**Kick-off: powered prosthetic hand, left**

Our customer supplies prosthetic components to orthopaedic workshops, which fit them to forearm sockets. It has no powered left hand for large adults who want to grip, carry and point with one device. It wants 300 a year.

**Use**
- Four fingers that move separately and a thumb that can face them or close on the side of the index finger, all under power.
- An empty hand closes in 1.3 s.
- The three long fingers and the thumb press with at least 7 N at the tip, fingers open.
- Each of them raises 0.4 kg at its tip for as long as the user likes; the little finger raises 0.2 kg.
- Hooked fingers carry a 12 kg bag from a hanging arm. A grip holds when the power fails.
- The user turns the hand at the wrist with the other hand. It stays put with 1.4 kg held 50 mm off the wrist's axis. Turning must never release it; taking it off must be deliberate.

**Limits**
- At most 500 g, 95 mm across the finger roots, and 215 mm from the coupling's end to the middle fingertip.
- Sweat, rain and house dust, but no immersion. Skin and cloth must not get into running parts.
- Workshops replace worn finger coverings without taking a finger apart.

**Interface**
- The socket has a 44 mm quick-disconnect, with a groove for 4 mm locking balls and a toothed crown. Its detail drawing is still to come.
- A four-way coaxial contact gives 7.4 V at up to 3 A, ground, and two electrode levels, open and close.

**Cost and making**
- Works cost: 6,000 euros a hand.
- We are a small precision machine shop with two fitters. There is no money for large production moulds; any tool must be one that we can cut ourselves.

## Design

**What the hand has to bear**

- *Fingertip.* The middle finger's pad is 78 mm from its knuckle. If the end joint curls with the knuckle, about 1.3 degrees per degree when open, its 16 mm add 21 mm. The drive therefore works against 99 mm: 7 N asks 0.69 N m, and 0.4 kg asks 0.39 N m, or about 0.42 with the finger's own weight.
- *Bag.* 12 kg is 118 N, about 30 N a finger. Hooked 20 mm from the knuckle, that is 0.6 N m each, or 2.4 N m if one finger takes it all.
- *Wrist.* 1.4 kg at 50 mm is 0.69 N m.

**Decisions**

1. **The finger motors go in the fingers.** Motors in the palm with tendons would make lighter fingers. But the thumb's swing drive lies across the palm, and less than 30 mm remain between its housing and the fingers' feet. A 10 mm gearmotor with this torque is 38.5 mm long. It fits in the first finger segment, so each finger is a unit that can be built on the bench.

2. **A worm that locks turns every powered joint.** Bevel gears waste less, but need a brake to hold a grip without power. A worm in the finger walks round a gear fixed at the knuckle. Its working lead angle is atan(0.3 / 3.7) = 4.6 degrees, so load can't turn it back. The price is an efficiency of 0.32.

3. **One worm and tooth form serves six axes.** The gear has 16 teeth of module 0.6, 8.5 mm from the worm.
   - The large motor gives 2 mN m: 2 × 64 × 0.73 × 16 × 0.32 = 0.48 N m without end. For half a second the controller allows 0.75 A, which gives 0.78 N m. The gearhead bears no more.
   - The little finger has an 8 mm motor with 96:1, for 0.20 and 0.33 N m.
   - The worm is hardened, polished 420 stainless and the gear phosphor bronze. A tooth yields at an estimated 3.3 N m, above the 2.4 N m of a bag on one finger.
   - Bronze guides pass the worm's thrust to the housing, not to the gearhead.

4. **Two flat bars curl each end segment.** A tendon with a return spring would let a push on the nail fold the tip. Bars with a round eye at both ends form a crossed four-bar that holds it both ways. They are 1 × 1.6 mm hard 301 strip and pass beside the motor tube. The middle pair buckles at 2 × π² × 190,000 × 0.133 / 62² = 130 N.

5. **The thumb has two drives.** One bends it through 65 degrees; the other swings its bracket through 90. Laid right back, its pad is 77 mm from the swing axis, where 0.4 kg asks 0.30 N m of the 0.48.

6. **A milled 7075 plate carries everything.** Sintered nylon would be cheaper, but the bag stresses the frame to an estimated 110 MPa, more than twice what nylon bears. The plate is 3.5 mm thick, and 5 mm in a spine toward the wrist. Carriers stand on its shelf metal to metal, each on two dowels.

7. **Turning and releasing are separate at the wrist.** A coupling that opens at the end of its turn saves parts, but breaks the brief. Here the hand turns on a four-point thin-section bearing, and four sprung balls click into 20 flutes. A lock ring holds the plug's 20 balls out. Only a thumb on its tab, moving it 9 degrees against a spring, lets them in by 0.65 mm.

8. **Soft skins go over printed shells.** Injection moulds for liner, well and back shell would not pay at 300 a year, so these are laser-sintered PA12. Finger sleeves are silicone, which stretches over the bent joint; a bead in the mouth holds each in a groove. We can cut their compression moulds ourselves.

9. **Leads cross the knuckles over drums.** Each drum's radius is 3.25 mm, five lead diameters, and a fence keeps the leads off gear and worm. They slide through nylon grommets to a varnished board in the palm. Folded plates on the large knuckles and a flat one on the little knuckle guard the gears.

**Making 300 a year**

- *Frame, carriers, housings, bracket, end segments:* milled 7075, anodised. Many pocket corners have a 1.55 mm radius, so that a 3 mm cutter can turn in them.
- *Wrist collar, hub and plug, finger caps:* turned, then milled or drilled.
- *Worms, lock ring, detent ring, swing shaft:* turned 420, hardened.
- *Gears:* turned bronze, throated and hobbed. *Bushes and guides:* turned bronze.
- *Bars and guards:* laser-cut; the bars' eyes are reamed.
- *Grommets:* nylon, from a small two-part mould. *Lead tubes:* sawn from nylon tube.
- *Pivot screws and crank pins:* turned stainless. *Springs:* coiled.
- *Bought:* gearmotors made to order, wrist bearing, slip ring, balls, screws, pins.

**Building one hand**

1. Bond lead tubes, bushes and guides into each finger housing. Put in the worm, slide in the motor with its leads standing out of the open slot, and tighten its set screw.
2. Fit cap and end segment. Lay the gear in its carrier and press the axle through housing, carrier and gear.
3. Fit bars, tip core and sleeve.
4. Build the thumb in its bracket and join it to the swing drive.
5. Screw the fingers to the frame and fit their grommets, then the thumb's well, the swing drive with the thumb, and the wrist hub.
6. Build the plug with contact, balls, lock ring, bearing, collar and detent ring. Join the hand to the collar with eight radial screws.
7. Put in the detents from outside, where their springs can later be renewed.
8. Fit board, liner, palm cover and back shell.

**Check against the brief**

- *Separate fingers, opposing thumb, key grip:* met, with six drives.
- *Closing in 1.3 s:* the slowest finger needs 90 / 86 = 1.05 s at no-load speed; drag of the sleeves to be tested.
- *7 N at the tip:* met by calculation; 0.78 / 0.099 = 7.9 N at the middle finger, the worst, and 11.5 N at the thumb. The worm's estimated 0.32 must be measured; below 0.28 the finger fails.
- *0.4 and 0.2 kg:* met by calculation; 0.42 of 0.48 N m at the middle finger and 0.2 × 9.81 × 0.074 = 0.15 of 0.20 at the little one. Motor heat under the sleeves is still to be tested.
- *12 kg bag:* the teeth hold by calculation; the whole hand is to be proof-loaded.
- *Grip without power:* met by calculation; the worms lock above a friction of 0.081 × cos 25° = 0.07, and greased bronze on steel has about 0.1. Creep under shaking is to be tested.
- *Wrist holding 0.69 N m:* estimated at 0.9 N m without friction; to be tested.
- *Deliberate release:* met for turning, which never moves the lock ring. But about 4 N on its tab opens it, so accidental knocks are to be tried.
- *500 g:* estimated at 430 g; to be weighed.
- *Size:* met; 83 mm over the finger roots and 195 mm long.
- *3 A:* met; 2.5 A with all drives at their rated load. The controller tightens three large drives and the little one at a time, which takes 2.6 A.
- *Electrodes:* both levels reach the board; choosing grips with them is still to be programmed.
- *Sweat, rain and dust; guarding:* to be tested. The knuckles are open and greased, not sealed.
- *Coverings:* met; finger sleeves stretch on and off.
- *Socket:* ball circle and crown must be matched to the drawing when it comes.
- *6,000 euros:* not costed; parts and hours must be added up before release. The common worm and teeth, three equal large finger housings, printed shells and our own silicone moulds serve it.

**Trade-offs and open questions**

- There is no clutch. About 40 N end-on at a pointing fingertip bows the bars. Across an open one, 3.3 / 0.099 = 33 N yields a gear tooth. This stays open: the buyer must say what knocks to expect, and a slipping clutch may be needed.
- With the forearm level, the 12 kg stress the frame to an estimated 290 MPa at its lower screw holes, so the rating is for a hanging arm.
- In a fist the three large fingertips stop about 29 mm from the palm. The little one stops about 20 mm away, so only the thumb can clamp thinner handles; whether that will do is a question for the buyer.
- Swung fully across or fully out, the thumb would meet the palm before the end of its bend. The controller has to stop it there.
- Grip force is read from motor current; the fingertips feel nothing.

design.py (build123d, millimetres) builds the pieces and their assembly, and ends with product, the parts list, where each made piece names the folder of its shop programs. Its other words: bodies: what moves as one, the first standing still; joins: how the copies of a body hold; joints: a tree, each at 0 in the pose drawn; stops: copies that meet at the end of a range; loops: pins that close a linkage; couples: gears, screws, belts and cables; followers: pushed along until they touch; springs: their two ends; order: each copy with the way it comes from, and how far; show: about six seconds of the product at work; stands: false if it is held, hung or bolted down; mounted: what a wall, door or bench holds; part_of: the larger machine; yearly: how many are made in a year; spec: the ratings, loads, sizes and flows of such a product; drives: what moves each axis; tools: tool points with their payload; harnesses: wires and cables with their ends, holds and runs, cut to length. Part 1 of 3:

FILE: design.py
"""Powered prosthetic left hand: four fingers and a thumb on six worm drives, with a quick-disconnect wrist."""

import math
from collections import namedtuple
from functools import cache

from build123d import *


CUT, KEEP = Mode.SUBTRACT, Mode.INTERSECT
X, Y, Z = Vector(1, 0, 0), Vector(0, 1, 0), Vector(0, 0, 1)
SIDES = (1, -1)
LEAD_IN = 0.3
PRESS, BOND = 0.03, 0.02  # bushes inside the palm are pressed; what sweat reaches is bonded, so that no thin 7075 stays in tension
SLIP, PRINT_PLAY, GLUE_GAP = 0.04, 0.25, 0.15
PIN_D, DOWEL_D, SHORT_DOWEL_L = 1.5, 2, 4

# Worm drive, the same in all six axes. Its frame: the axle along X, the motor along Z, the palm side toward -Y
MODULE, TEETH, PRESSURE_ANGLE, BACKLASH = 0.6, 16, 25, 0.04
GEAR_W, GEAR_FLAT, GEAR_CORNER, GEAR_OD, THROAT_R, ROOT_ARC_R = 4, 2.25, 1.5, 11.4, 5, 6.3
GEAR_PITCH_R = MODULE * TEETH / 2
WORM_PITCH_D, WORM_L = 7, 6
WORM_OD, WORM_ROOT_D = WORM_PITCH_D + 2 * MODULE, WORM_PITCH_D - 2.5 * MODULE
WORM_LEAD = math.pi * MODULE
WORM_ROOT_W = WORM_LEAD / 2 - 2.5 * MODULE * math.tan(math.radians(PRESSURE_ANGLE))
MOTOR_Y, MOTOR_Z = 8.5, 8.5
LEAD_ANGLE = math.degrees(math.atan(MODULE / 2 / (MOTOR_Y - GEAR_PITCH_R)))  # 4.6 degrees: the worm locks by itself
THROAT_D, HOB_R = 2 * (MOTOR_Y + MODULE) - WORM_PITCH_D, WORM_PITCH_D / 2 + 1.25 * MODULE  # the teeth are shifted out by a third of the module
SHAFT_D, SHAFT_FLAT, JOURNAL_D, WORM_PLAY = 3, 1.25, 2.4, 0.03  # at the load that makes a tooth yield, the end journal bears 420 MPa
GUIDE_D, GUIDE_L, GUIDE_FLANGE_D, GUIDE_FLANGE = 4.5, 1.2, 6, 0.5
WINDOW_W, WINDOW_L, WINDOW_FLOOR = 9.4, WORM_L + 2 * GUIDE_FLANGE + WORM_PLAY, 12.9  # each worm is ground to length for its window
ROOT_END, SLOT_TOP, SLOT_FLOOR = -5, 6, 5.7
MOTOR_FLAT, MOTOR_FLAT_W = 0.6, 2.6  # on the gearhead's solid bearing flange, ahead of its ring gear; the set screw stands on one
AXLE_D, BUSH_D, BUSH_L, BUSH_FLANGE_D, BUSH_FLANGE = 3, 4.5, 2.3, 5.2, 0.5
GEAR_BORE = AXLE_D - 0.02  # the m6 axle slips dry through bushes and carrier, and is pressed into the gear segment, which its pocket traps
WALL, LEAD_FLAT_Y = 0.8, 6.2
LEAD_BUSH_D, LEAD_BUSH_WALL, LEAD_BUSH_L, LEAD_BUSH_SEAT = 2.7, 0.2, 4.5, 2.8  # thin nylon tube lines every hole that leads pass
LEAD_SLOT = (8, 4.6)  # a drive's plug, 7 x 2.8, passes it; the grommet on its leads then shuts it
GROMMET_L, GROMMET_BORE, GROMMET_MOUTH, GROMMET_X, GROMMET_CORE = 4, 2.9, 3.3, -1.7, 2.4

# First segments. half: half the knuckle's width; cheek: half the carrier's; lobe: the thickness of its cheeks; lane: where the leads run; keel: the rib that takes the grip
# seat, set_screw: z of the motor's face and of its screw; gearhead, terminals: lengths within the can; window: the width of the leads' slot; spigot, cap_pin: depths in the tube; sides: that carry leads
Size = namedtuple("Size", "half cheek lobe back motor_d motor_l top keel lane seat set_screw gearhead terminals window spigot cap_pin sides")
LARGE = Size(10, 6.3, 1.8, 15.4, 10, 38.5, 51.5, 1.2, (3.8, 2.4), seat=MOTOR_Z, set_screw=11, gearhead=14.6, terminals=3.6, window=2.6, spigot=3.9, cap_pin=2, sides=(1,))
SMALL = Size(8.1, 5.2, 1.3, 14.4, 8, 29.2, 37.5, 2.2, (3, 3), seat=5, set_screw=6.7, gearhead=11, terminals=2.2, window=2.1, spigot=3.2, cap_pin=1.6, sides=SIDES)
ENCODER_D, ENCODER_L, CAP_SCREW_D = 5.5, 3, 1.6  # the little drive is 32.2 long: gearhead 11, motor 16, terminal board 2.2, and an encoder that reaches into the cap
ROOT_FRONT, ROOT_TOP, SEAT_TOP, EAR_R, EAR_PLAY = -5.4, 9, 15, 4.3, 0.05
RELIEF_W, RELIEF_FRONT, RELIEF_TOP = 10.2, -4.6, 7.7
LEAD_TUBE_L, LONG_LEAD_TUBE_L = SEAT_TOP - RELIEF_TOP, SEAT_TOP - SLOT_TOP
BAR_GROOVE, BAR_LANE, LOBE_FLOOR, EAR_BACK = (1.4, 6.9), (2.1, 6.5), 6.7, 3
BEAD_Z, BEAD_DEPTH = (10, 12.5), 0.9  # the groove that holds the sleeve's bead
SLEEVE_Z = ROOT_TOP
CAP_FLANGE, CAP_HEEL, CAP_HEEL_Y = 0.8, 3, 2.7  # the heel ends so far under the pivot and behind it

# Carriers and what shows on them
CARRIER_BASE, CARRIER_FRONT, CARRIER_REAR, GEAR_SLOT = -9.5, -4.5, 3.8, GEAR_W + 0.1
DRUM_R, FENCE_R, FENCE_T = 3.25, 4.75, 0.4  # the leads bend over five times their diameter, and a fence keeps them from gear and worm
HEEL_Y, HEEL_Z = SLOT_FLOOR - 0.1, (-5.5, -4)  # stops the finger 1 degree past open
CARRIER_SCREWS = {LARGE: [(-4, -1.7), (4, -1.7), (0, 2.6)], SMALL: [(0, -2.4), (0, 1.8)]}  # fore and aft; 4 N m on a large foot pulls a screw with 280 N, or 560 the other way, of 930 at yield
CARRIER_DOWELS, DOWEL_RISE = {LARGE: [(-4, 1), (4, 1)], SMALL: [(-3.5, -3.3), (-3.5, -0.4)]}, 1.8
DIMPLE_X, DIMPLE_Z, DIMPLE_SIZE, DIMPLE_FLOOR = 3.6, -1.3, (1.2, 3), CARRIER_FRONT + 0.8
PLATE_W, PLATE_HEAD_W, PLATE_T, PLATE_TOP, PLATE_FOOT, PLATE_HOOK, PLATE_SCREW_Z = 5, 6, 0.5, 5.5, -8, 2, -2.5
PLATE_FOOT_W, PLATE_FLARE, FOOT_CORNER = 5.6, (-5, -6.6), 1
SCORE_Z, SCORE_L, SCORE_W, SCORE_DEPTH = -5.8, 4, 0.15, 0.3
CREASE_Z, CREASE_R, CREASE_DEPTH = -0.3, 1.6, 0.4
GUARD_SCREW_X, GUARD_SCREW_Z, GUARD_SCREW_L, GUARD_SCREW_HEAD = 5.3, 2.5, 2, (3, 0.5)
GUARD_SEAT = ROOT_FRONT + PLATE_T + 0.1  # the guard is let in, so that its screws pass over the palm cover when the finger closes
LUG_TOP, LUG_ROUND, TOE_Z, TOE_Y = 4.2, 2, -5, (0.8, 1.5)
FOOT_Y, FOOT_Z = {1: -3.2, -1: -5}, -8.1  # the little carrier's right and left foot, under the palm cover
GUARD_BLOCK, GUARD_NOTCH, CORNER_RELIEF, CORNER_RELIEF_D = (-3.6, 1), (4.1, 4.6), (4.65, -3), 1.6
LEAD_RIB_X, LEAD_RIB_Y = (2.2, 3.8), 4.9  # two ribs in the little fork move with the leads, and hold them off the worm
UNDERCUT_R, UNDERCUTS = 3, [(11, 10.9), (WINDOW_W, WINDOW_FLOOR)]  # width and floor of the little worm's window behind the guard's bosses

# Outer joints: a crossed four-bar turns the end segment 110 degrees for the knuckle's 90
KNUCKLE_RANGE, TIP_REST = 90, 20
PIVOT_Y, PIVOT_D, TONGUE_W, TONGUE_R, FORK_W = 6.8, 2.5, 2.5, 2.8, 9
PIVOT_HEAD_D, PIVOT_HEAD, PIVOT_THREAD, PIVOT_RELIEF, PIVOT_SLOT = 3.4, 1.2, 2, (1.4, 0.8), (1, 0.7)
PIVOT_SHOULDER = (FORK_W + TONGUE_W) / 2 + EAR_PLAY
FORK_SLOT_TOP, FORK_RELIEF_TOP, FORK_TOP, TANG_Y, TANG_TOP, TANG_R, TANG_PIN = 4.6, 5.9, 7, (-0.3, 3.5), 14, 2, (1.6, 12)
FIXED_CRANK, FIXED_ANGLE, TIP_CRANK, TIP_ANGLE = 5, 50, 4.3, 103
# Each bar has a round eye at both ends, and so holds the tip both ways. The pair stays straight under 130 N, which is 40 N end-on at a pointing fingertip; a harder knock bows it, and it springs back.
BAR_T, BAR_W, BAR_WEB, EYE_PLAY = 1, 1.6, 0.55, 0.06
# The lower eye runs on a bronze bush, which a screw clamps to the carrier's lobe. A grip loads it with 36 N, a yielding tooth with 180 N; the screw shears at 530 N, and breaks before the lobe's thread strips.
BAR_SCREW_D, BAR_BUSH_D, BAR_BUSH_L, BAR_END_PLAY, LOBE_R = 1.6, 2.3, 1.3, 0.08, 1.6
CRANK_PIN_D, CRANK_PIN_L, CRANK_JOURNAL, CRANK_HEAD_D, CRANK_HEAD = PIN_D - BOND, 4.2, 1.2, 2.4, 0.3  # bonded in the end segment's thin cheeks

# Fingers: the knuckle's place, its splay, the first segment's length
Finger = namedtuple("Finger", "at splay length size")
FINGERS = {
    "index": Finger((-30.8, -7.5, 107.7), -5, 58.5, LARGE),
    "middle": Finger((-9.6, -4.5, 108.7), 0, 62, LARGE),
    "ring": Finger((11.6, -7.5, 107.7), 5, 58.5, LARGE),
    "little": Finger((30.7, -6, 106.5), 5.5, 43.5, SMALL),
}

# Sleeves: z, half width, palm side, back; the last row is the tip
SLEEVES = {
    "index": [(SLEEVE_Z, 10, -5.5, 15.4), (14, 10.1, -5.5, 15.4), (20, 10.1, -4, 15.4), (26, 9.7, -2.4, 15.4), (32, 9.2, -1.4, 15.4), (46, 8.8, -0.9, 15.4), (53, 8.5, -0.7, 15.4),
              (58, 8.3, -0.6, 15.1), (62, 8.1, -2.4, 14.2), (68, 8, -5.4, 11.6), (74, 7.7, -7.6, 8.6), (82.3, 7.4, -8.2, 6.8)],
    "middle": [(SLEEVE_Z, 10, -5.5, 15.4), (14, 10, -5.5, 15.4), (20, 9.9, -4, 15.4), (26, 9.5, -2.4, 15.4), (32, 9.1, -1.4, 15.4), (46, 8.8, -0.9, 15.4), (56, 8.4, -0.7, 15.4),
               (61.5, 8.1, -0.6, 15.1), (65.5, 8, -2.4, 14.2), (72, 7.9, -5.6, 11.4), (78, 7.5, -7.8, 8.4), (86, 7.2, -8.4, 6.6)],
    "ring": [(SLEEVE_Z, 10, -5.5, 15.4), (14, 9.8, -5.5, 15.4), (20, 9.2, -4, 15.3), (26, 8.6, -2.4, 15.3), (32, 8.2, -1.3, 15.3), (46, 7.9, -0.7, 15.3), (53, 7.5, -0.6, 15.3),
             (58, 7.3, -0.6, 15.1), (62, 7.3, -2.4, 14.2), (66, 7.5, -4.5, 12.5), (70, 7.4, -6.2, 10.4), (79.8, 7.1, -7.2, 8.4)],
    "little": [(SLEEVE_Z, 8.1, -5.5, 14.4), (14, 8, -5.4, 14.4), (20, 7.7, -2.8, 14.2), (26, 7.2, -0.4, 14.2), (32, 7, -0.2, 14.2), (38, 6.9, -0.3, 14.2), (43, 6.8, -0.6, 14),
               (47, 6.8, -1.8, 13), (50, 6.8, -3.1, 11.6), (60.6, 6.4, -4.3, 9.6)],
}
TIP_DOME = {"index": 5.5, "middle": 5.5, "ring": 7, "little": 7}
SLEEVE_WALL, PAD_WALL, STRETCH = 0.9, 1.7, 0.15
JOINT_FOLD_W, JOINT_FOLD_DEPTH = 0.8, 0.3  # across the palm side of the middle finger's outer joint
PINCH_FACET = Plane((-5.5, -5.8, 78), z_dir=(-0.74, -0.67, -0.03))  # on the thumb's side of the middle fingertip

# Thumb
SWING_AT, SWING_ANGLE, SWING_RANGE = (-26.5, -11), 35, [-35, 55]
THUMB_AXLE, THUMB_LEAN, THUMB_RANGE = (11, 43), 29, [-45, 20]
THUMB_BOSS_D, THUMB_BOSS_Y, THUMB_HALF, THUMB_LUG, THUMB_EAR_R, THUMB_END, THUMB_FLAT_TOP, TAIL_R = 18.4, 7, 8.4, 5.2, 4, -10.4, 7, 6
BAND_D, BAND_Z, HOOD_D, HOOD_Z, HOOD_Y = 21.4, (7.2, 15), 20.2, (-2.8, 5), 12.4
# The band's shoulder, which flares toward the pivot under the palm's pad: z, half width, palm side, fullness
SHOULDER = [(5.2, 10.1, -6.6, 5.6), (7.3, 10, -6.3, 5.4), (8.8, 9.8, -4.8, 4.6), (10, 9.6, -3.9, 3.9), (12, 9.2, -3.5, 3.3), (15.5, 8, -2.6, 2.6)]
BAND_EDGE = [(-7, 5.6), (-4.6, BAND_Z[0], 2.1), (6.3, BAND_Z[0], 4), (HOOD_Y, 5.5), (HOOD_Y, HOOD_Z[0] - 0.2), (20, HOOD_Z[0] - 0.2)]  # y and z of its lower edge, from the shoulder's lip to the hood
THUMB_MOUTH = Pos(0, THUMB_BOSS_Y, 12.7) * Rot(-8, 0, 0)  # the slanted face in which band and sleeve meet
THUMB_SLEEVE = [(10.5, 11.2, -4.2, 18.3), (16, 11.5, -4.1, 19.5), (25, 11.6, -3.5, 19.9), (34, 11.3, -2.5, 20.6), (40, 11.4, -2.5, 21), (47, 11.6, -3.6, 20.2), (55, 11.7, -4.5, 19.5),
                (60, 11.3, -4.1, 19.1), (75.5, 10.9, -3.6, 18.6)]
THUMB_DOME, THUMB_WALL = 13, 1.6
NAIL_W, NAIL_Z, NAIL_DEPTH, NAIL_TURN, FOLD_W, FOLD_DEPTH = 11.5, (55, 71.5), 0.2, 24, 0.9, 0.7
BRACKET_HALF, BRACKET_GAP, BRACKET_WALL, BRACKET_TOP, BRACKET_BEVEL, LUG_R, AXLE_LEAD_IN = 11.6, 8.7, (3.7, 6.2), 46.6, 1.3, 2.6, 0.5
# The bracket's shell: z, half width, y toward the hub, y of the widest line, y at which the outline would close
BRACKET_SHELL = [(27, 7.6, 10.5, 16.5, 30), (29, 9.7, 6.4, 15.6, 29), (31, 10.5, 3.4, 14.6, 28), (34, 11.2, 1, 13.4, 26.4), (37, 11.6, 1, 12.7, 25.4), (41, 11.6, 3.6, 12.3, 25),
                 (45, 11.4, 4, 11.6, 24.5), (51, 10.7, 4.3, 10.2, 23)]
BRACKET_FULLNESS, BRACKET_CURL = (2.6, 2), (29.4, 6, 26.4)  # the cheeks curl in under the thumb: z of their knee, and x and z toward which they run
BRACKET_ENDS = (19, 15.6)  # of the near cheek and the far one
BRACKET_SIDE = [(0, 33.5), (4.5, 33.5), (10, 30, 8), (BRACKET_ENDS[0], 28, 1.5), (BRACKET_ENDS[0], 39.8, 2), (12, 47, 7), (6.6, 49.6, 0.6), (6.2, BRACKET_TOP), (0, BRACKET_TOP)]
HUB_D, HUB_Z, HUB_ROUND, HUB_PIN_Z, BRACKET_LEAD_HOLE = 7.6, (33.5, 40.7), 1.5, 38.2, (5.6, 38.4)
SWING_Z, SWING_SHAFT_D, SWING_BUSH_D, SWING_HUB_D, SWING_HUB_L = 58.5, 4, 5.5, 7, 3.4
SWING_HALF, SWING_FRONT, SWING_BACK, SWING_END, SWING_FLANGE = 5.9, 0.5, 14.5, 24, 3
BLOCK_X, BLOCK_FRONT, BLOCK_END, BLOCK_BACK = (5.45, 11.5), -5.5, 11.5, 8
SWING_SCREWS, SWING_DOWEL = [(8.7, 19.5), (-8.7, 3)], (-8.7, 19.5)

# Palm: z, thumb side, far side, front, back, fullness in front and behind, height of the thumb pad, depth of the hollow
PALM = [(22.6, -25.5, 24, -14, 13, 2.2, 2.2, 0, 0), (24, -27.3, 26.8, -18, 16, 2.3, 2.3, 0, 0), (26, -29, 29, -21.2, 18.6, 2.5, 2.4, 0, 0), (29, -31, 30.8, -22.8, 20, 2.7, 2.5, 0, 0),
        (34, -33.4, 32.6, -23.2, 20.6, 3, 2.6, 0, 0.4), (41, -35.8, 34, -22.6, 20.6, 3.3, 2.7, 0.5, 2.2), (50, -38, 35.4, -20.6, 20.2, 3.7, 2.8, 2.8, 3.4),
        (56, -38.8, 36, -19, 19.7, 4, 2.8, 5.4, 3), (62, -39.1, 36.6, -17.6, 19.2, 4.3, 2.9, 5, 2), (69, -39.6, 37.1, -16.6, 18.5, 4.6, 3, 0.8, 0.8),
        (80, -40.3, 37.6, -16.3, 17.2, 5, 3.1, 0, 0.2), (90, -40.8, 37.8, -16.5, 15.8, 5, 3.3, 0, 0), (95, -40.7, 38, -15.7, 15, 5, 3.5, 0, 0), (99, -40.4, 38.2, -14.2, 14.5, 5, 3.6, 0, 0),
        (105, -40.2, 38, -13, 14.2, 5, 3.8, 0, 0), (118, -39.6, 37.6, -13, 13.8, 5, 3.8, 0, 0)]
PAD_X, PAD_SPREAD, HOLLOW_X, HOLLOW_SPREAD = -25, 15, 3, 15
ARCH_X, ARCH_TOP, ARCH_R, RIDGE = -8, 102.6, 400, ((-10.2, 0), (-18, -7))
SEAM_Y, COVER_T, LINER_T, SHELL_T, LIP_T, LIP, LIP_SQUEEZE = 3, 1.2, 1.2, 1.5, 1.6, 1, 0.35
BUTTONS = [(-26, 88), (-9, 89), (8, 89), (24, 88), (-31, 70), (-8, 60), (-8, 44), (-8, 33), (12, 33), (22, 58)]  # on the cover's inside, along its free edges
BUTTON_D, BUTTON_HEAD_D, BUTTON_HEAD, BUTTON_BOSS_D, BUTTON_BOSS = 2.6, 3.8, 1.4, 5, 1.3
GUARD_TOP, GUARD_FRONT = 13.2, 8.8
RECESS_X, RECESS_Z, NOTCH_TOP = -14.6, (27.2, 53.5), 62.6
# The well that lines the recess, from its mouth to its floor: y, x of its side, z of its bottom, radius between the two
WELL = [(-25, RECESS_X, RECESS_Z[0], 4), (-20, RECESS_X, 27.3, 4.5), (-16, -14.9, 27.3, 5.5), (-13, -16.1, 27.3, 6.5), (-11, -17.9, 27.3, 7), (-9.5, -20.4, 27.3, 6.8), (-8, -23, 27.3, 6),
        (-6, -25.4, 27.4, 5), (-3, -27.8, 27.6, 4.5), (-0.5, -30.2, 28, 4), (1.2, -33, 28.5, 3.5)]
WELL_BACK, WELL_WALL, WELL_FLANGE, WELL_SCREWS = 2.9, 1.1, 1.5, [(-27.5, 49.6), (-18.5, 49.6)]
WELL_TOP = SWING_Z - BLOCK_X[1] - PRINT_PLAY
WELL_SLOT = ((-7.5, -2), (33.5, 41.5))  # y and z of the way behind the hub by which the thumb's leads reach their loop
THUMB_LEAD_HOLE, SHELF_SLOTS = (-19.8, 31), {LARGE: (6.3, 5.1), SMALL: (-1, 6.4)}

# Frame and board
WRIST_TOP = 25.8
FRAME_Y, SHELF_FRONT, SHELF_T, FOOT_FRONT, FOOT_TOP = (3.5, 7), -11, 4, -4, 33
SHELF_BAYS, BAY_Y, SHELF_CORNER = [(-23.6, 4.4), (17, 23.4)], -9.4, 3.5
TIE_RIB, TIE_Z = (9.5, 12.5), (78.5, 82)  # the fingers' leads are tied to both sides of two ribs
FRAME_SIDES = [(-36.6, 68, 30), (-35.1, 50, 30), (-30, 33, 15), (-24, WRIST_TOP), (19, WRIST_TOP), (29, 38, 8), (33.6, 64, 30)]
FRAME_TOP_X = (-36.6, 33.8)
SPINE_BACK, SPINE_X, SPINE_TOP = 8.5, -15.5, 59  # toward the wrist, where a carried load bends it most, the plate is 5 thick
SPINE = [(SPINE_X, WRIST_TOP), (FRAME_TOP_X[1], WRIST_TOP), (FRAME_TOP_X[1], SPINE_TOP), (-8, SPINE_TOP, 3), (SPINE_X, 44, 8)]  # clear of the thumb's grommet and of the parts under the board
FRAME_WINDOWS = [[(-1.5, 33, 3), (18, 33, 3), (23, 42, 3), (24.6, 52, 3), (-1.5, 52, 3)], [(-23, 72, 3), (-TIE_RIB[1], 72, 3), (-TIE_RIB[1], 90, 3), (-23, 90, 3)],
                 [(-TIE_RIB[0], 69.3, 3), (-1.5, 69.3, 3), (-1.5, 60, 3), (TIE_RIB[0], 60, 3), (TIE_RIB[0], 90, 3), (-TIE_RIB[0], 90, 3)],
                 [(TIE_RIB[1], 60, 3), (23, 60, 3), (23, 90, 3), (TIE_RIB[1], 90, 3)]]
FOOT_X, FOOT_SCREWS, FOOT_DOWELS = [(-13, -4.5), (6.5, 17.5)], [(-8.5, 1.5), (9.5, 1.5)], [(-6.3, -1.9), (13.5, -1.9)]
KEY_HOLE, KEY_HOLE_D = (FINGERS["middle"].at[0], FINGERS["middle"].at[1] + CARRIER_SCREWS[LARGE][2][1]), 2.6  # lets a straight key through the foot to the middle carrier's rear screw
LINER_SCREWS, SHELL_SCREWS = [(-33.4, 76), (30.6, 76), (-6.5, 37), (24.6, 37.8)], [(-33.4, 86), (30.8, 86), (-12.8, 36.6), (14, 29.6)]
# The liner's ribs take a push on the palm into the frame: two stand on its tie ribs below the ties, two on its feet, one on the swing housing; corners in y and z
PALM_RIB = [(-30, 65), (-12, 65), (-8, 71.5, 2), (FRAME_Y[0], 71.5), (FRAME_Y[0], 75.5), (-8, 75.5, 2), (-13, 86), (-30, 86)]
HEEL_RIB, HEEL_RIBS_X = [(-30, 26.5), (FOOT_FRONT, 26.5), (FOOT_FRONT, FOOT_TOP), (-16, 45), (-30, 45)], (-4.6, 8)
PAD_RIB_X, PAD_RIB_Z, LINER_RIB_T = -18.6, (54, 60), 2.5
SHELL_SEAT = 1.5
BOARD_AT, BOARD_SIZE, BOARD_T = (0, 9, 55), (52, 28), 1
BOARD_SCREWS = [(-22.5, 56), (22.5, 56), (-7, 44.5)]
SOCKETS = {"index": (-16.5, 1), "middle": (-5.5, 1), "ring": (5.5, 1), "little": (16.5, 1), "thumb": (-20, -1), "swing": (18.5, -1)}  # x, and the upper or lower edge
WRIST_SOCKET = (6, 45.5)

# Wrist: the plug of a 44 mm prosthetic quick-disconnect. Its crown meshes with the forearm socket, and the lock ring's lands hold its balls out in the socket's groove.
# The wrist turns all round and never moves the lock. Only while a thumb holds the ring's tab over, against its spring, are its flutes behind the balls, so that the hand comes off or goes on.
COLLAR_D, COLLAR_Z, NECK_D, NECK_Z, COLLAR_BORE = 48, (14.2, 21.8), 44, 11.6, 40
COLLAR_SCREW_Z, COLLAR_SEAT_R, COLLAR_TURN, NOTCH_W, NOTCH_FLOOR = 18.2, 22.3, 3, 6.5, 22.2
COLLAR_SCREW_ANGLES = [COLLAR_TURN + 45 * k for k in range(8)]
NOTCH_ANGLES = [COLLAR_TURN + 22.5 + 90 * k for k in range(4)]
DETENT_ANGLES = [COLLAR_TURN - 22.5 + 90 * k for k in range(4)]
WRIST_PLATE, SKIRT_BORE, NIP = 2.5, 29.4, 0.15  # hub and detent ring stand on the bearing's rings, so far clear of collar and plug
BEARING_BORE, BEARING_OD, BEARING_W = 25.4, 34.925, 4.763  # 1 x 1 3/8 x 3/16 inch; 12 kg hooked with the forearm level tilt it with 13 N m of the 19 that it bears
BEARING_Z, SHOULDER_R, LIP_R, LIP_Z = (11.4, 11.4 + BEARING_W), 14.2, (16, 18.4), 10.4
CAGE_D, CAGE_Z, RING_TOP = 43.6, (1.5, 9.3), 11.4
CUP_R, CROWN_R, CROWN_TEETH, CROWN_GAP, STEM_BORE, STEM_THREAD = 13, 17.5, 12, 4, 16, 3.4  # the crown is cut to suit the socket's maker
BALLS, BALL_D, BALL_CIRCLE, BALL_POCKET, BALL_TRAVEL = 20, 4, 20.4, 4.1, 0.65
TRACK_R, TRACK_W, TRACK_Z, LOCK_PLAY, FLUTE_R = 17, 3.2, (CAGE_Z[1] - BALL_POCKET, 10.2), 0.05, 3.1  # the lock ring's groove in the plug
LOCK_TURN, RIM_BORE, TAB_R, TAB_TOP, TAB_W = 180 / BALLS, 38.3, (22.1, 23.8), 13.6, 8  # the tab lies at the back of the wrist, sheltered under the collar
DOG_ANGLE, DOG_R, DOG_D, DOG_FLAT, DOG_PLAY, POCKET_Z, POCKET_TURN = COLLAR_TURN + 90, 16.8, 2.4, 0.6, 0.1, 2.9, 17  # the lock ring's two dogs and their pockets
LOCK_SPRING_OD, LOCK_SPRING_WIRE, LOCK_SPRING_COILS, LOCK_SPRING_FREE, LOCK_SPRING_L, LOCK_SPRING_R = 2, 0.3, 14, 11.3, 8.8, 16.6  # 3 N locked, 6 N released
DETENTS, DETENT_RING_D, DETENT_RING_BORE, DETENT_RING_T, DETENT_BALL_D, DETENT_DEPTH, DETENT_SCREW_R = 20, 29, 14.5, 3.2, 2.381, 0.7, 10.3  # 3/32 inch balls
DETENT_FLUTE_R, DETENT_CREST_R, DETENT_BORE, DETENT_THREAD, DETENT_SCREW_L = 1.22, 0.3, 2.45, 3, 2
DETENT_BALL_R = DETENT_RING_D / 2 - DETENT_DEPTH + DETENT_BALL_D / 2
# Each of four greased balls is pressed with 11 N in its flute and 18 N on the crest. They hold 0.9 N m without friction and 1.1 with it; 1.4 kg held 50 mm off the axis asks 0.69.
SPRING_OD, SPRING_WIRE, SPRING_COILS, SPRING_FREE, SPRING_L, SPRING_SEAT = 2.4, 0.48, 7.5, 7.05, 6, 0.24  # zinc-coated music wire, EN 10270-1 DH
CONTACT_THREAD, CONTACT_WEB, CONTACT_KEY = 12, (9, 11.4), (7, 5)


# ---- Features that many pieces share

def polar(radius, angle):
    return radius * math.cos(math.radians(angle)), radius * math.sin(math.radians(angle))


def both(half):
    return -half, half


def outline(corners):
    """A polygon; a corner's third number is its radius."""
    with BuildSketch() as sketch:
        Polygon(*[c[:2] for c in corners], align=None)
        for u, v, radius in (c for c in corners if len(c) == 3):
            fillet(sketch.vertices().sort_by_distance((u, v, 0))[0], radius)
    return sketch.sketch


def prism(axis, corners, span, mode=Mode.ADD):
    """An outline extruded over a span of X (corners in y, z), Y (x, z) or Z (x, y)."""
    plane = Plane.YZ if axis is X else Plane.XZ if axis is Y else Plane.XY
    extrude(Pos(axis * span[0]) * (plane * outline(corners)), span[1] - span[0], dir=axis, mode=mode)


def block(x, y, z, mode=Mode.ADD):
    with Locations((min(x), min(y), min(z))):
        Box(*(abs(b - a) for a, b in (x, y, z)), align=Align.MIN, mode=mode)


def rod(d, at, along, length, mode=Mode.ADD):
    with Locations(Plane(at, z_dir=along)):
        Cylinder(d / 2, length, align=(Align.CENTER, Align.CENTER, Align.MIN), mode=mode)


def hole(d, at, along, depth, lead_in=0.0):
    rod(d, at, along, depth, CUT)
    if lead_in:
        with Locations(Plane(at, z_dir=along)):
            Cone(d / 2 + lead_in, d / 2, lead_in, align=(Align.CENTER, Align.CENTER, Align.MIN), mode=CUT)


PITCH = {1.6: 0.35, 2: 0.4, 2.5: 0.45, 3: 0.5}


def tapped(d, at, along, depth):
    """A blind thread, drilled three pitches deeper."""
    hole(d, at, along, depth)
    hole(d - PITCH[d], at, along, depth + 3 * PITCH[d])


def turned(profile, mode=Mode.ADD):
    """Corners (radius, z) revolved about Z."""
    revolve(Plane.XZ * outline(profile), Axis.Z, mode=mode)


def ring_profile(bore, d, z0, z1, edge=0.15):
    return [(bore / 2, z0), (d / 2 - edge, z0), (d / 2, z0 + edge), (d / 2, z1 - edge), (d / 2 - edge, z1), (bore / 2, z1)]


# ---- Skins

def section(z, x0, x1, y0, y1, mid, n_front, n_back, pad=0.0, hollow=0.0):
    """A level outline, widest at y = mid; n is 2 for an ellipse and more for a fuller shape."""
    edges = []
    for way, deep, n in ((1, y0 - mid, n_front), (-1, y1 - mid, n_back)):
        points = []
        for k in range(17):
            c, s = polar(1, k * 180 / 16)
            reach = (abs(c) ** n + abs(s) ** n) ** (-1 / n)
            x = (x0 + x1) / 2 - way * (x1 - x0) / 2 * c * reach
            relief = hollow * math.exp(-((x - HOLLOW_X) / HOLLOW_SPREAD) ** 2) - pad * math.exp(-((x - PAD_X) / PAD_SPREAD) ** 2)
            points.append(Vector(x, mid + (deep + relief * (way > 0)) * s * reach, z))
        edges.append(Edge.make_spline(points, [-Y * way * (points[1] - points[0]).length, Y * way * (points[-1] - points[-2]).length], parameters=list(range(17)), scale=False))
    return Wire(edges)


def skin(rows, count=36, section=section):
    """A smooth solid through rows of section(), taken at even steps on curves that never overshoot."""
    steps = [math.hypot(b[0] - a[0], 2 * max(abs(v - u) for u, v in zip(a[1:5], b[1:5]))) for a, b in zip(rows, rows[1:])]
    rates = [[(v - u) / h for u, v in zip(a, b)] for a, b, h in zip(rows, rows[1:], steps)]
    slopes = [rates[0], *([2 * p * q / (p + q) if p * q > 0 else 0 for p, q in zip(a, b)] for a, b in zip(rates, rates[1:])), rates[-1]]
    wires = []
    for i in range(count):
        s, k = i * sum(steps) / (count - 1), 0
        while k < len(steps) - 1 and s > steps[k]:
            s, k = s - steps[k], k + 1
        t, h = s / steps[k], steps[k]
        wires.append(section(*[(1 + 2 * t) * (1 - t) ** 2 * a + t * (1 - t) ** 2 * h * p + t * t * (3 - 2 * t) * b + t * t * (t - 1) * h * q
                               for a, b, p, q in zip(rows[k], rows[k + 1], slopes[k], slopes[k + 1])]))
    return Solid.make_loft(wires)


def domed(rows, depth):
    """The last row becomes a dome that ends at its z."""
    z, x0, x1, y0, y1, mid, *fullness = rows[-1]
    return rows[:-1] + [(z - depth * (1 - math.sqrt(1 - f * f)), x0 * f, x1 * f, mid + (y0 - mid) * f, mid + (y1 - mid) * f, mid, *fullness)
                        for f in (1, 0.97, 0.9, 0.8, 0.65, 0.5, 0.3, 0.1)]


def finger_row(name, z, half, y0, y1, forward=0.0):
    """Square at the knuckle and at the outer joint, widest beside the spring bars, round at the tip."""
    root, tip = max(0, min(1, (26 - z) / 12)), max(0, min(1, (z - FINGERS[name].length) / 12))
    joint = max(0, 1 - abs(z - FINGERS[name].length) / 10)
    return z, -half, half, y0, y1, y0 + (y1 - y0) * (0.36 + 0.1 * root + 0.08 * tip) - forward * (1 - joint) * (tip == 0), 3 + 0.9 * (root + joint) - 0.7 * tip, 2.6 - 0.3 * tip


@cache
def finger_skin(name):
    return skin(domed([finger_row(name, *row) for row in SLEEVES[name]], TIP_DOME[name]), 44)


@cache
def finger_room(name, grow=0.0):
    """The sleeve's inside: it lies on the tube, the keel and the spring bars, and is thicker under the fingertip."""
    finger, rows = FINGERS[name], []
    tube, start, end = finger.size.motor_d / 2 + WALL, finger.size.cheek, FORK_W / 2 + CRANK_HEAD
    for z, half, y0, y1 in SLEEVES[name]:
        if z < finger.length - 2:
            bar = start + (end - start) * (z - 4) / finger.length + CRANK_JOURNAL
            rows.append([z, min(bar + 0.7, half - 0.65), finger.size.keel - 0.1 if z < finger.size.top else y0 + SLEEVE_WALL, MOTOR_Y + tube + 0.05])
        else:
            rows.append([z, half - SLEEVE_WALL + 0.15 * (finger.size is SMALL), y0 + (PAD_WALL if z > finger.length + 5 else SLEEVE_WALL), y1 - SLEEVE_WALL - 0.1])
    rows[0][0] -= 1
    rows[-1][0] -= PAD_WALL - grow
    return skin(domed([finger_row(name, z, half + grow, y0 - grow, y1 + grow, 1.5 * (finger.size is SMALL)) for z, half, y0, y1 in rows], TIP_DOME[name] - PAD_WALL + 0.4))


@cache
def thumb_skin(inset=0.0, start=THUMB_SLEEVE[0][0]):
    rows = [[z, inset - half, half - inset, y0 + inset, y1 - inset, (y0 + y1) / 2, 2.1, 2.1] for z, half, y0, y1 in THUMB_SLEEVE]
    rows[0][0] = start
    rows[-1][0] -= inset
    return skin(domed(rows, THUMB_DOME - inset))


@cache
def shoulder_skin():
    return skin([(z, -half, half, y0, THUMB_BOSS_Y + 3, 4.5, n, 2) for z, half, y0, n in SHOULDER], 18)


@cache
def bracket_skin():
    return skin([(z, -half, half, y0, y1, mid, *BRACKET_FULLNESS) for z, half, y0, mid, y1 in BRACKET_SHELL], 20)


@cache
def palm_skin(inset=0.0):
    """The palm, or a surface that lies inset under it."""
    rows = []
    for k, (z, x0, x1, y0, y1, *rest) in enumerate(PALM):
        lift, side = ((1, 0.45), (0.85, 0.6), (0.65, 0.8), (0.3, 1))[k] if k < 4 else (0, 1)
        rows.append((z + inset * lift, x0 + inset * side, x1 - inset * side, y0 + inset * side, y1 - inset * side, 0, *rest))
    return skin(rows, 34)


@cache
def under_arch(drop, bevel=True):
    """All that lies under the arch of the knuckles, with the bevel above the palm's ridge."""
    (y0, z0), (y1, z1) = RIDGE if bevel else ((-29, 0), (-29.5, -1))
    top = ARCH_R - drop
    corners = [(30, top), (y0 + drop * 0.4, top + z0), (y1 + drop * 0.4, top + z1), (-30, top - 25), (-30, top - 110), (30, top - 110)]
    with BuildPart() as part:
        revolve(Rot(0, -10, 0) * (Plane.YZ * outline(corners)), Axis.Y, 20)
    return Pos(ARCH_X, 0, ARCH_TOP - ARCH_R) * part.part


@cache
def recess(grow=0.0):
    """The hollow in which the thumb's bracket swings."""
    low, high, x = RECESS_Z[0] - grow, RECESS_Z[1] + grow, RECESS_X + grow
    with BuildPart() as part:
        prism(Y, [(-48, low), (x, low, 4 + grow), (x, high, 2 + grow), (-30 + grow / 2, high, 6 - grow), (-35.6 + grow / 2, NOTCH_TOP + grow, 4 + grow), (-48, NOTCH_TOP + grow)], (-35, FRAME_Y[0]))
    return part.part


def well_section(y, x, z, radius):
    return Pos(0, y, 0) * (Plane.XZ * outline([(-50, z), (x, z, radius), (x, 70), (-50, 70)])).wire()


@cache
def well_hollow(wall=0.0):
    """The hollow, or what lies within a wall of it; that stands on the bottom of the recess."""
    return skin([(y + wall, x + wall, RECESS_Z[0] - wall if wall else z, radius + wall) for y, x, z, radius in WELL], 24, well_section)


# ---- Places

def knuckle(name):
    return Pos(FINGERS[name].at) * Rot(0, FINGERS[name].splay, 0)


def outer_joint(name):
    """In the finger's frame."""
    return Pos(0, PIVOT_Y, FINGERS[name].length) * Rot(TIP_REST, 0, 0)


def bar_ends(name):
    """In the finger's frame: the hole in the carrier and the hole in the end segment."""
    return Vector(0, *polar(FIXED_CRANK, FIXED_ANGLE)), (outer_joint(name) * Pos(0, *polar(TIP_CRANK, TIP_ANGLE))).position


def seat(name, down=0.0):
    """Under a finger's carrier."""
    return knuckle(name) * Pos(0, 0, CARRIER_BASE - down)


def facing(at, way):
    return Plane(at, z_dir=way).location


def radial(angle, radius, z=COLLAR_SCREW_Z):
    return Rot(0, 0, angle) * Pos(radius, 0, z) * Rot(0, 90, 0)


def lead_exit(size, side=1):
    """In the drive's frame: where the leads leave the motor's terminal board."""
    return Vector(side * (size.lane[0] - 0.6), LEAD_FLAT_Y, size.seat + size.motor_l - size.terminals / 2)


SWING = Pos(*SWING_AT, 0) * Rot(0, 0, 90 + SWING_ANGLE)
THUMB = SWING * Pos(0, *THUMB_AXLE) * Rot(-THUMB_LEAN, 0, 0)
SWING_DRIVE = Pos(*SWING_AT, SWING_Z) * Rot(0, 90, 0)
BOARD = Pos(BOARD_AT) * Rot(-90, 0, 0)
ON_AXLE = Plane.YZ.location


# ---- Sleeves and covers

def seat_outline(size, less=0.0):
    half, front, back, corner = size.cheek - 0.2 - less, RELIEF_FRONT + less, size.back - 0.8 - less, size.cheek - 2 - less
    return [(-half, front, 2.5), (half, front, 2.5), (half, back, corner), (-half, back, corner)]


def bead_outline(size):
    """The floor of the groove in the sleeve's seat"""
    half, front = size.motor_d / 2 + WALL, RELIEF_FRONT + BEAD_DEPTH
    return [(-half, front, 3), (half, front, 3), (half, MOTOR_Y + half, half - 0.1), (-half, MOTOR_Y + half, half - 0.1)]


def bar_lanes(size):
    """Where both spring bars pass the root of the sleeve"""
    half = size.cheek + BAR_BUSH_L + GLUE_GAP
    return [(x, y, 0.4) for x, y in zip((-half, half, half, -half), sorted(BAR_LANE * 2))]


def make_sleeve(name):
    """Silicone of 20 Shore A: its back stretches by a third over the bent joint, and a bead in its mouth takes that pull."""
    size = FINGERS[name].size
    with BuildPart() as bead:
        block(both(20), both(20), BEAD_Z)
        prism(Z, bead_outline(size), BEAD_Z, CUT)
        prism(Z, bar_lanes(size), BEAD_Z, CUT)
    with BuildPart() as room:
        add(finger_room(name))
        prism(Z, seat_outline(size, STRETCH), (ROOT_TOP - 1, SEAT_TOP))
        add(bead.part, mode=CUT)
    with BuildPart() as part:
        add(finger_skin(name))
        add(room.part, mode=CUT)
        if name == "middle":
            hole(20, PINCH_FACET.origin, PINCH_FACET.z_dir, 3)
            add(Solid.make_box(30, 10, JOINT_FOLD_W, Plane((-15, -7, FINGERS[name].length - JOINT_FOLD_W))) - Pos(0, JOINT_FOLD_DEPTH, 0) * finger_skin(name), mode=CUT)
    return part.part


def make_tip_core(name):
    """Fills the fingertip; its hood rounds the back of the bent joint"""
    back = FINGERS[name].size.back - PIVOT_Y - 1.3
    with BuildPart() as part:
        add(outer_joint(name).inverse() * finger_room(name, STRETCH))
        prism(X, [(-12, 22), (3.1, FORK_TOP + 0.2), (TANG_Y[1] + 0.4, FORK_TOP + 0.2), (TANG_Y[1] + 0.4, 1), (back, 1, 2), (15, 35), (-12, 35)], both(12), KEEP)
        front, rear, top = TANG_Y[0] - GLUE_GAP, TANG_Y[1] + GLUE_GAP, TANG_TOP + PRINT_PLAY
        prism(X, [(front, 0), (rear, 0), (rear, top, TANG_R), (front, top)], both(TONGUE_W / 2 + GLUE_GAP), CUT)
        hole(PIN_D + 0.3, (-10, *TANG_PIN), X, 20)
    return part.part


def nail(inset):
    half, (low, high) = NAIL_W / 2 - inset, NAIL_Z
    with BuildPart() as part:
        prism(Y, [(x, z, half - 0.25) for x, z in zip((-half, half, half, -half), sorted((low + inset, high - inset) * 2))], (MOTOR_Y + 2, 25))
    return part.part.rotate(Axis((0, MOTOR_Y, 0), Z), NAIL_TURN)


def make_thumb_sleeve():
    """A fold runs round the nail."""
    bed = nail(0) - thumb_skin(FOLD_DEPTH) - (nail(FOLD_W) & thumb_skin(NAIL_DEPTH))
    with BuildPart() as part:
        add(thumb_skin())
        add(bed, mode=CUT)
        split(bisect_by=Plane(THUMB_MOUTH))
        rod(0.98 * THUMB_BOSS_D, (0, THUMB_BOSS_Y, BAND_Z[0]), Z, SEAT_TOP - BAND_Z[0], CUT)
        add(thumb_skin(THUMB_WALL, SEAT_TOP - 0.5), mode=CUT)
    return part.part


def make_thumb_core():
    with BuildPart() as part:
        add(thumb_skin(THUMB_WALL, SEAT_TOP - 0.5))
        block(both(15), (-8, 25), (0, SEAT_TOP), CUT)
        extrude(Pos(0, 0, SEAT_TOP) * tube_outline(LARGE, PRINT_PLAY), LARGE.top + PRINT_PLAY - SEAT_TOP, mode=CUT)
        hole(LARGE.motor_d + 2, (0, MOTOR_Y - 0.5, LARGE.top), Z, 13)
        block((1.8, 5.4), (1, LEAD_FLAT_Y + 0.5), (SEAT_TOP, LARGE.top - 4), CUT)
        hole(PIN_D + 0.3, (0, -8, LARGE.top - LARGE.cap_pin), Y, 35)
    return part.part


def knuckle_notches(play, little_front):
    """Round each carrier; the little finger's stands behind the palm's edge."""
    fronts = {"index": -14, "middle": CARRIER_FRONT - PLATE_T - play, "ring": -14, "little": little_front}
    for name, front in fronts.items():
        half, floor = FINGERS[name].size.cheek + play, CARRIER_BASE - play
        corners = [(-half, floor, 0.8), (half, floor, 0.8), (half, 5), (-half, 5)]
        extrude(knuckle(name) * Pos(0, front, 0) * (Plane.XZ * outline(corners)), 20 - front, dir=Y, mode=CUT)


@cache
def button_seats():
    """On the liner's inside, where each button's head bears; Z points into the palm."""
    inside = palm_skin(COVER_T + LINER_T)
    return [facing((x, round(min(p.Y for p, _ in inside.find_intersection_points(Axis((x, 0, z), Y))) + BUTTON_BOSS, 1), z), Y) for x, z in BUTTONS]


def make_palm_cover():
    """Buttoned through the liner and bedded on it in silicone adhesive."""
    with BuildPart() as button:
        turned([(0, -8), (BUTTON_D / 2, -8), (BUTTON_D / 2, 0), (BUTTON_HEAD_D / 2, 0), (BUTTON_HEAD_D / 2, 0.5), (BUTTON_D / 2 - LEAD_IN, BUTTON_HEAD), (0, BUTTON_HEAD)])
    with BuildPart() as room:
        add(palm_skin(COVER_T))
        block(both(50), (SEAM_Y - LIP_T, 30), (0, 130), CUT)
        add(palm_skin(COVER_T + LIP))  # leaves a lip that the back shell's flange pinches on the liner's rim
        add(under_arch(COVER_T), mode=KEEP)
        add([place * button.part for place in button_seats()], mode=CUT)
    with BuildPart() as part:
        add(palm_skin())
        add(under_arch(0), mode=KEEP)
        block(both(50), (SEAM_Y, 30), (0, 130), CUT)
        add(room.part, mode=CUT)
        add(recess(), mode=CUT)
        hole(NECK_D + 0.2, (0, 0, WRIST_TOP + 0.1), -Z, 10)
        knuckle_notches(0.3, -EAR_R)
    return part.part

def make_palm_liner():
    """Carries the soft cover and roofs the thumb's recess"""
    with BuildPart() as posts:
        for x, z in LINER_SCREWS:
            rod(5, (x, FRAME_Y[0], z), -Y, 30)
        for place in button_seats():
            rod(BUTTON_BOSS_D, place.position, -Y, 8)
        add(palm_skin(COVER_T + LINER_T / 2), mode=KEEP)
    with BuildPart() as ribs:
        for side in SIDES:
            prism(X, PALM_RIB, sorted(side * x for x in TIE_RIB))
        for x in HEEL_RIBS_X:
            prism(X, HEEL_RIB, (x - LINER_RIB_T / 2, x + LINER_RIB_T / 2))
        block((PAD_RIB_X - LINER_RIB_T / 2, PAD_RIB_X + LINER_RIB_T / 2), (-30, SWING_AT[1] + SWING_FRONT), PAD_RIB_Z)
        add(palm_skin(COVER_T + LINER_T / 2), mode=KEEP)
    with BuildPart() as room:
        add(palm_skin(COVER_T + LINER_T))
        add(under_arch(COVER_T + LINER_T), mode=KEEP)
        add(recess(LINER_T), mode=CUT)
    mouth = room.part.split(Plane.XY.offset(WRIST_TOP + 1), Keep.BOTTOM).faces().sort_by(Axis.Z)[-1]  # gives the rim at the wrist a blunt edge
    with BuildPart() as part:
        add(palm_skin(COVER_T))
        add(under_arch(COVER_T), mode=KEEP)
        block(both(50), (-30, SEAM_Y - LIP_T + LIP_SQUEEZE), (WRIST_TOP + 0.3, 130), KEEP)
        add(room.part, mode=CUT)
        add(recess(), mode=CUT)
        add(recess(LINER_T + PRINT_PLAY).split(Plane.XY.offset(WELL_TOP + PRINT_PLAY), Keep.BOTTOM), mode=CUT)
        extrude(mouth, 1, both=True, mode=CUT)
        add(posts.part)
        for x, z in LINER_SCREWS:
            hole(1.7, (x, FRAME_Y[0], z), -Y, 7)
        for place in button_seats():
            hole(BUTTON_D + 0.1, place.position, -Y, 8)
        knuckle_notches(0.4, -14)
        add(Pos(0, -PRINT_PLAY, PRINT_PLAY) * shelf(), mode=CUT)
        block((SWING_AT[0] - GEAR_OD / 2 - 0.4, RECESS_X - 0.1), (SWING_AT[1] + BLOCK_FRONT - 0.4, 5), (SWING_Z - BLOCK_X[1] - 0.4, SWING_Z + SWING_HALF + 0.4), CUT)
        block((RECESS_X - 1, RECESS_X + 3), (SWING_AT[1] + SWING_FRONT - 0.4, 5), (SWING_Z - SWING_HALF - 0.4, SWING_Z), CUT)
        block((RECESS_X - 1, RECESS_X + 3), (FRAME_Y[0] - SWING_FLANGE - 0.4, 5), (SWING_Z - BLOCK_X[1] - 0.4, SWING_Z), CUT)
        hole(GEAR_OD + 1, (*SWING_AT, SWING_Z - GEAR_W), Z, 2 * GEAR_W)
        add(ribs.part)
    return part.part


def make_thumb_well():
    """Closes the recess with a smooth hollow. The slack of the thumb's leads lies behind it, and its flange behind the swing block."""
    drive_end, (ys, zs) = SWING_AT[0] + ROOT_END - PRINT_PLAY, WELL_SLOT
    with BuildPart() as floor:
        block((-50, drive_end), (WELL[-1][0], WELL_BACK), (RECESS_Z[0], NOTCH_TOP))
        add(recess(-PRINT_PLAY), mode=KEEP)
        add(palm_skin(), mode=KEEP)
    with BuildPart() as part:
        add(well_hollow(WELL_WALL))
        block(both(50), both(30), (0, WELL_TOP), KEEP)
        add(palm_skin(COVER_T), mode=KEEP)
        add(well_hollow(), mode=CUT)
        block(both(50), (WELL[-1][0], SEAM_Y), (0, RECESS_Z[0] + PRINT_PLAY), CUT)
        prism(X, [(y, z, 1.5) for y, z in zip((*ys, *ys[::-1]), sorted(zs * 2))], (drive_end, RECESS_X), CUT)
        add(floor.part)
        block((drive_end - 1, RECESS_X - PRINT_PLAY), (FRAME_Y[0] - WELL_FLANGE, FRAME_Y[0]), (WELL_TOP - 3 * LINER_T, SWING_Z - SWING_HALF - PRINT_PLAY))
        add(Solid.make_box(RECESS_X - PRINT_PLAY - drive_end, 20, LINER_T, Plane((drive_end, FRAME_Y[0] - 20, WELL_TOP - LINER_T))) - well_hollow(WELL_WALL / 2))
        for x, z in WELL_SCREWS:
            hole(2.4, (x, FRAME_Y[0], z), -Y, WELL_FLANGE)
    return part.part


def screw_seat(z):
    """y of the frame's back at a screw of the shell or the liner; the lower ones stand on its spine."""
    return SPINE_BACK if z < SPINE_TOP else FRAME_Y[1]


def make_back_shell():
    """Its top stands behind the knuckles as a guard."""
    deck = ARCH_TOP - 5
    with BuildPart() as room:
        add(palm_skin(SHELL_T))
        add(Solid.make_box(100, 2 * SHELL_T, deck - FOOT_TOP, Plane((-50, SEAM_Y - SHELL_T, FOOT_TOP))) - palm_skin(COVER_T + LIP), mode=CUT)
        add(under_arch(0.2, False) - under_arch(0.2 + SHELL_T, False), mode=CUT)
        for x, z in SHELL_SCREWS:
            rod(6.4, (x, screw_seat(z), z), Y, 20, CUT)
    with BuildPart() as part:
        add(palm_skin())
        add(under_arch(-GUARD_TOP, False), mode=KEEP)
        block(both(50), (-30, SEAM_Y), (0, 130), CUT)
        add(room.part, mode=CUT)
        add(Solid.make_box(100, GUARD_FRONT, 30, Plane((-50, 0, deck))) - under_arch(0.1, False), mode=CUT)
        for name, finger in FINGERS.items():
            add(knuckle(name) * Solid.make_cylinder(finger.size.back + 0.7, finger.size.half, Plane((-finger.size.half / 2, 0, 0), z_dir=X)) - under_arch(0.1, False), mode=CUT)
        hole(NECK_D + 0.4, (0, 0, WRIST_TOP + 0.2), -Z, 10)
        for x, z in SHELL_SCREWS:
            hole(2.4, (x, screw_seat(z), z), Y, 20)
            hole(4.3, (x, screw_seat(z) + SHELL_SEAT, z), Y, 20)
    return part.part


# ---- The drive's pieces

def make_worm():
    outer = WORM_OD / 2 + 0.1
    flank = (outer - WORM_ROOT_D / 2) * math.tan(math.radians(PRESSURE_ANGLE))
    gap = [(WORM_ROOT_D / 2, -WORM_ROOT_W / 2), (outer, -WORM_ROOT_W / 2 - flank), (outer, WORM_ROOT_W / 2 + flank), (WORM_ROOT_D / 2, WORM_ROOT_W / 2)]
    groove = sweep(Plane.XZ * outline(gap), Helix(WORM_LEAD, WORM_LEAD, WORM_PITCH_D / 2), is_frenet=True)
    with BuildPart() as part:
        Cylinder(WORM_OD / 2, WORM_L, rotation=(0, 0, 45))
        chamfer(part.edges().filter_by(GeomType.CIRCLE), LEAD_IN)
        for turn in range(-3, 3):
            add(Pos(0, 0, turn * WORM_LEAD) * groove, mode=CUT)
        extrude(flatted(SHAFT_D + WORM_PLAY, SHAFT_FLAT + WORM_PLAY / 2), WORM_L, both=True, mode=CUT)
        turned([(0, WORM_L / 2), (SHAFT_D / 2 + LEAD_IN, WORM_L / 2), (0, WORM_L / 2 - SHAFT_D / 2 - LEAD_IN)], CUT)
    return part.part


def flatted(d, flat):
    with BuildSketch() as sketch:
        Circle(d / 2)
        with Locations((flat + d / 2, 0)):
            Rectangle(d, d, mode=CUT)
    return sketch.sketch


def flank_point(depth, height, side):
    """What the hob's flank cuts at a depth from its axis and a height off the wheel's middle, in the gap that lies on +X."""
    radius, tangent = math.hypot(depth, height), math.tan(math.radians(PRESSURE_ANGLE))
    along = side * ((WORM_LEAD / 2 + BACKLASH) / 2 - (radius - WORM_PITCH_D / 2) * tangent) + MODULE / 2 * math.atan2(height, depth)
    slope = side * tangent * depth / radius + MODULE / 2 * height / radius ** 2
    touches = (GEAR_PITCH_R - MOTOR_Y + depth) / slope
    return Vector(MOTOR_Y - depth, touches, height).rotate(Axis.Z, math.degrees((along - touches) / GEAR_PITCH_R))


def root_radius(height):
    return MOTOR_Y - HOB_R + ROOT_ARC_R - math.sqrt(ROOT_ARC_R ** 2 - height ** 2)


@cache
def toothed_wheel():
    """A throated worm wheel: its teeth wrap the worm and touch it along a line. One stands on +X."""
    sections = []
    for height in (0.27 * GEAR_W * k for k in range(-2, 3)):
        deepest, mouth = math.sqrt(HOB_R ** 2 - height ** 2), MOTOR_Y - THROAT_D / 2
        left, right = ([flank_point(deepest + (mouth - deepest) * k / 4, height, side) for k in range(5)] for side in SIDES)
        middle = (left[0] + right[0]) / 2
        root, beyond = (Vector(*polar(r, math.degrees(math.atan2(middle.Y, middle.X))), height) for r in (root_radius(height), GEAR_OD / 2 + 1))
        sections.append(Wire([Edge.make_spline(left[::-1]), Edge.make_three_point_arc(left[0], root, right[0]), Edge.make_spline(right), Edge.make_three_point_arc(right[-1], beyond, left[-1])]))
    gap = Solid.make_loft(sections)
    with BuildPart() as part:
        Cylinder(GEAR_OD / 2, GEAR_W)
        Torus(THROAT_D / 2 + THROAT_R, THROAT_R, mode=CUT)
        for k in range(TEETH):
            add(Rot(0, 0, 360 * (k + 0.5) / TEETH) * gap, mode=CUT)
    return part.part


def make_gear_segment():
    """Its two flats key it in the carrier; the bevel between them clears the pocket's round corners."""
    with BuildPart() as part:
        add(toothed_wheel())
        prism(Z, [(GEAR_CORNER - GEAR_FLAT, -GEAR_FLAT), (GEAR_OD, -GEAR_FLAT), (GEAR_OD, GEAR_OD), (-GEAR_FLAT, GEAR_OD), (-GEAR_FLAT, GEAR_CORNER - GEAR_FLAT)], both(GEAR_W), KEEP)
        hole(GEAR_BORE, (0, 0, GEAR_W / 2), -Z, GEAR_W)
    return part.part


def make_swing_gear():
    with BuildPart() as part:
        add(toothed_wheel())
        rod(SWING_HUB_D, (0, 0, GEAR_W / 2), Z, SWING_HUB_L)
        hole(SWING_SHAFT_D, (0, 0, GEAR_W / 2 + SWING_HUB_L), -Z, GEAR_W + SWING_HUB_L, LEAD_IN)
        hole(PIN_D, (-SWING_HUB_D, 0, (GEAR_W + SWING_HUB_L) / 2), X, 2 * SWING_HUB_D)
    return part.part


GUIDE = [(SHAFT_D / 2 + 0.02, 0), (GUIDE_FLANGE_D / 2, 0), (GUIDE_FLANGE_D / 2, GUIDE_FLANGE), ((GUIDE_D - BOND) / 2, GUIDE_FLANGE), ((GUIDE_D - BOND) / 2, GUIDE_FLANGE + GUIDE_L - LEAD_IN),
         (GUIDE_D / 2 - LEAD_IN, GUIDE_FLANGE + GUIDE_L), (SHAFT_D / 2 + 0.02, GUIDE_FLANGE + GUIDE_L)]
END_GUIDE = [(JOURNAL_D / 2 + 0.025, 0), *GUIDE[1:-1], (JOURNAL_D / 2 + 0.025, GUIDE_FLANGE + GUIDE_L)]
BUSH = [*ring_profile(AXLE_D + SLIP, BUSH_D - BOND, 0, BUSH_L, LEAD_IN)[:3], ((BUSH_D - BOND) / 2, BUSH_L), (BUSH_FLANGE_D / 2, BUSH_L), (BUSH_FLANGE_D / 2, BUSH_L + BUSH_FLANGE),
        ((AXLE_D + SLIP) / 2, BUSH_L + BUSH_FLANGE)]
UPPER_BUSH = ring_profile(SWING_SHAFT_D, SWING_BUSH_D + PRESS, 0, SWING_HALF - GEAR_SLOT / 2, 0.2)
SPACER_L = SWING_Z - BLOCK_X[1] - HUB_Z[1] - 0.1
SPACER_D, SPACER_GROOVE = 6.5, (5.7, 0.8, SPACER_L - 2.6)  # the groove's diameter, width and lower edge
LOWER_BUSH = [(SWING_SHAFT_D / 2, 0), (SPACER_D / 2, 0), (SPACER_D / 2, SPACER_L), ((SWING_BUSH_D + PRESS) / 2, SPACER_L),
              *ring_profile(SWING_SHAFT_D, SWING_BUSH_D + PRESS, 0, SPACER_L + BLOCK_X[1] - BLOCK_X[0], 0.2)[3:]]
SWING_SHAFT = ring_profile(0, SWING_SHAFT_D - SLIP, 0, SWING_Z + SWING_HALF - HUB_Z[0], LEAD_IN)
SWING_SHAFT_PINS = [(HUB_PIN_Z - HUB_Z[0], 0), (SWING_Z - (GEAR_W + SWING_HUB_L) / 2 - HUB_Z[0], -SWING_ANGLE)]  # height and direction
PIVOT_SHANK = [(0, 0), (PIVOT_HEAD_D / 2, 0), (PIVOT_HEAD_D / 2, PIVOT_HEAD), (PIVOT_D / 2, PIVOT_HEAD), (PIVOT_D / 2, PIVOT_SHOULDER)]
PIVOT_NECK = [(PIVOT_RELIEF[0] / 2, PIVOT_SHOULDER), (PIVOT_RELIEF[0] / 2, PIVOT_SHOULDER + PIVOT_RELIEF[1]), (PIVOT_THREAD / 2, PIVOT_SHOULDER + PIVOT_RELIEF[1])]
PIVOT_END = [(PIVOT_THREAD / 2, FORK_W - 0.2), (PIVOT_THREAD / 2 - 0.2, FORK_W), (0, FORK_W)]
BAR_BUSH = [(BAR_SCREW_D / 2 + 0.025, 0), (BAR_BUSH_D / 2, 0), (BAR_BUSH_D / 2, BAR_BUSH_L), (BAR_SCREW_D / 2 + 0.025, BAR_BUSH_L)]
CRANK_PIN = [(0, -CRANK_HEAD), (CRANK_HEAD_D / 2, -CRANK_HEAD), (CRANK_HEAD_D / 2, 0), (CRANK_PIN_D / 2, 0), *ring_profile(0, CRANK_PIN_D, 0, CRANK_PIN_L, LEAD_IN)[3:]]


def make_turned(profile):
    with BuildPart() as part:
        turned(profile)
    return part.part


def make_lower_bush():
    d, width, z = SPACER_GROOVE
    with BuildPart() as part:
        turned(LOWER_BUSH)
        turned(ring_profile(d, 2 * SPACER_D, z, z + width), CUT)
    return part.part


def make_swing_shaft():
    with BuildPart() as part:
        turned(SWING_SHAFT)
        for z, angle in SWING_SHAFT_PINS:
            hole(PIN_D, (*polar(-SWING_SHAFT_D, angle), z), (*polar(1, angle), 0), 2 * SWING_SHAFT_D)
    return part.part


def make_pivot_screw():
    """Its shoulder seats on the far cheek, so that it can't squeeze the fork."""
    with BuildPart() as part:
        turned(PIVOT_SHANK + PIVOT_NECK + PIVOT_END)
        block(both(PIVOT_HEAD_D), both(PIVOT_SLOT[0] / 2), (0, PIVOT_SLOT[1]), CUT)
    return part.part
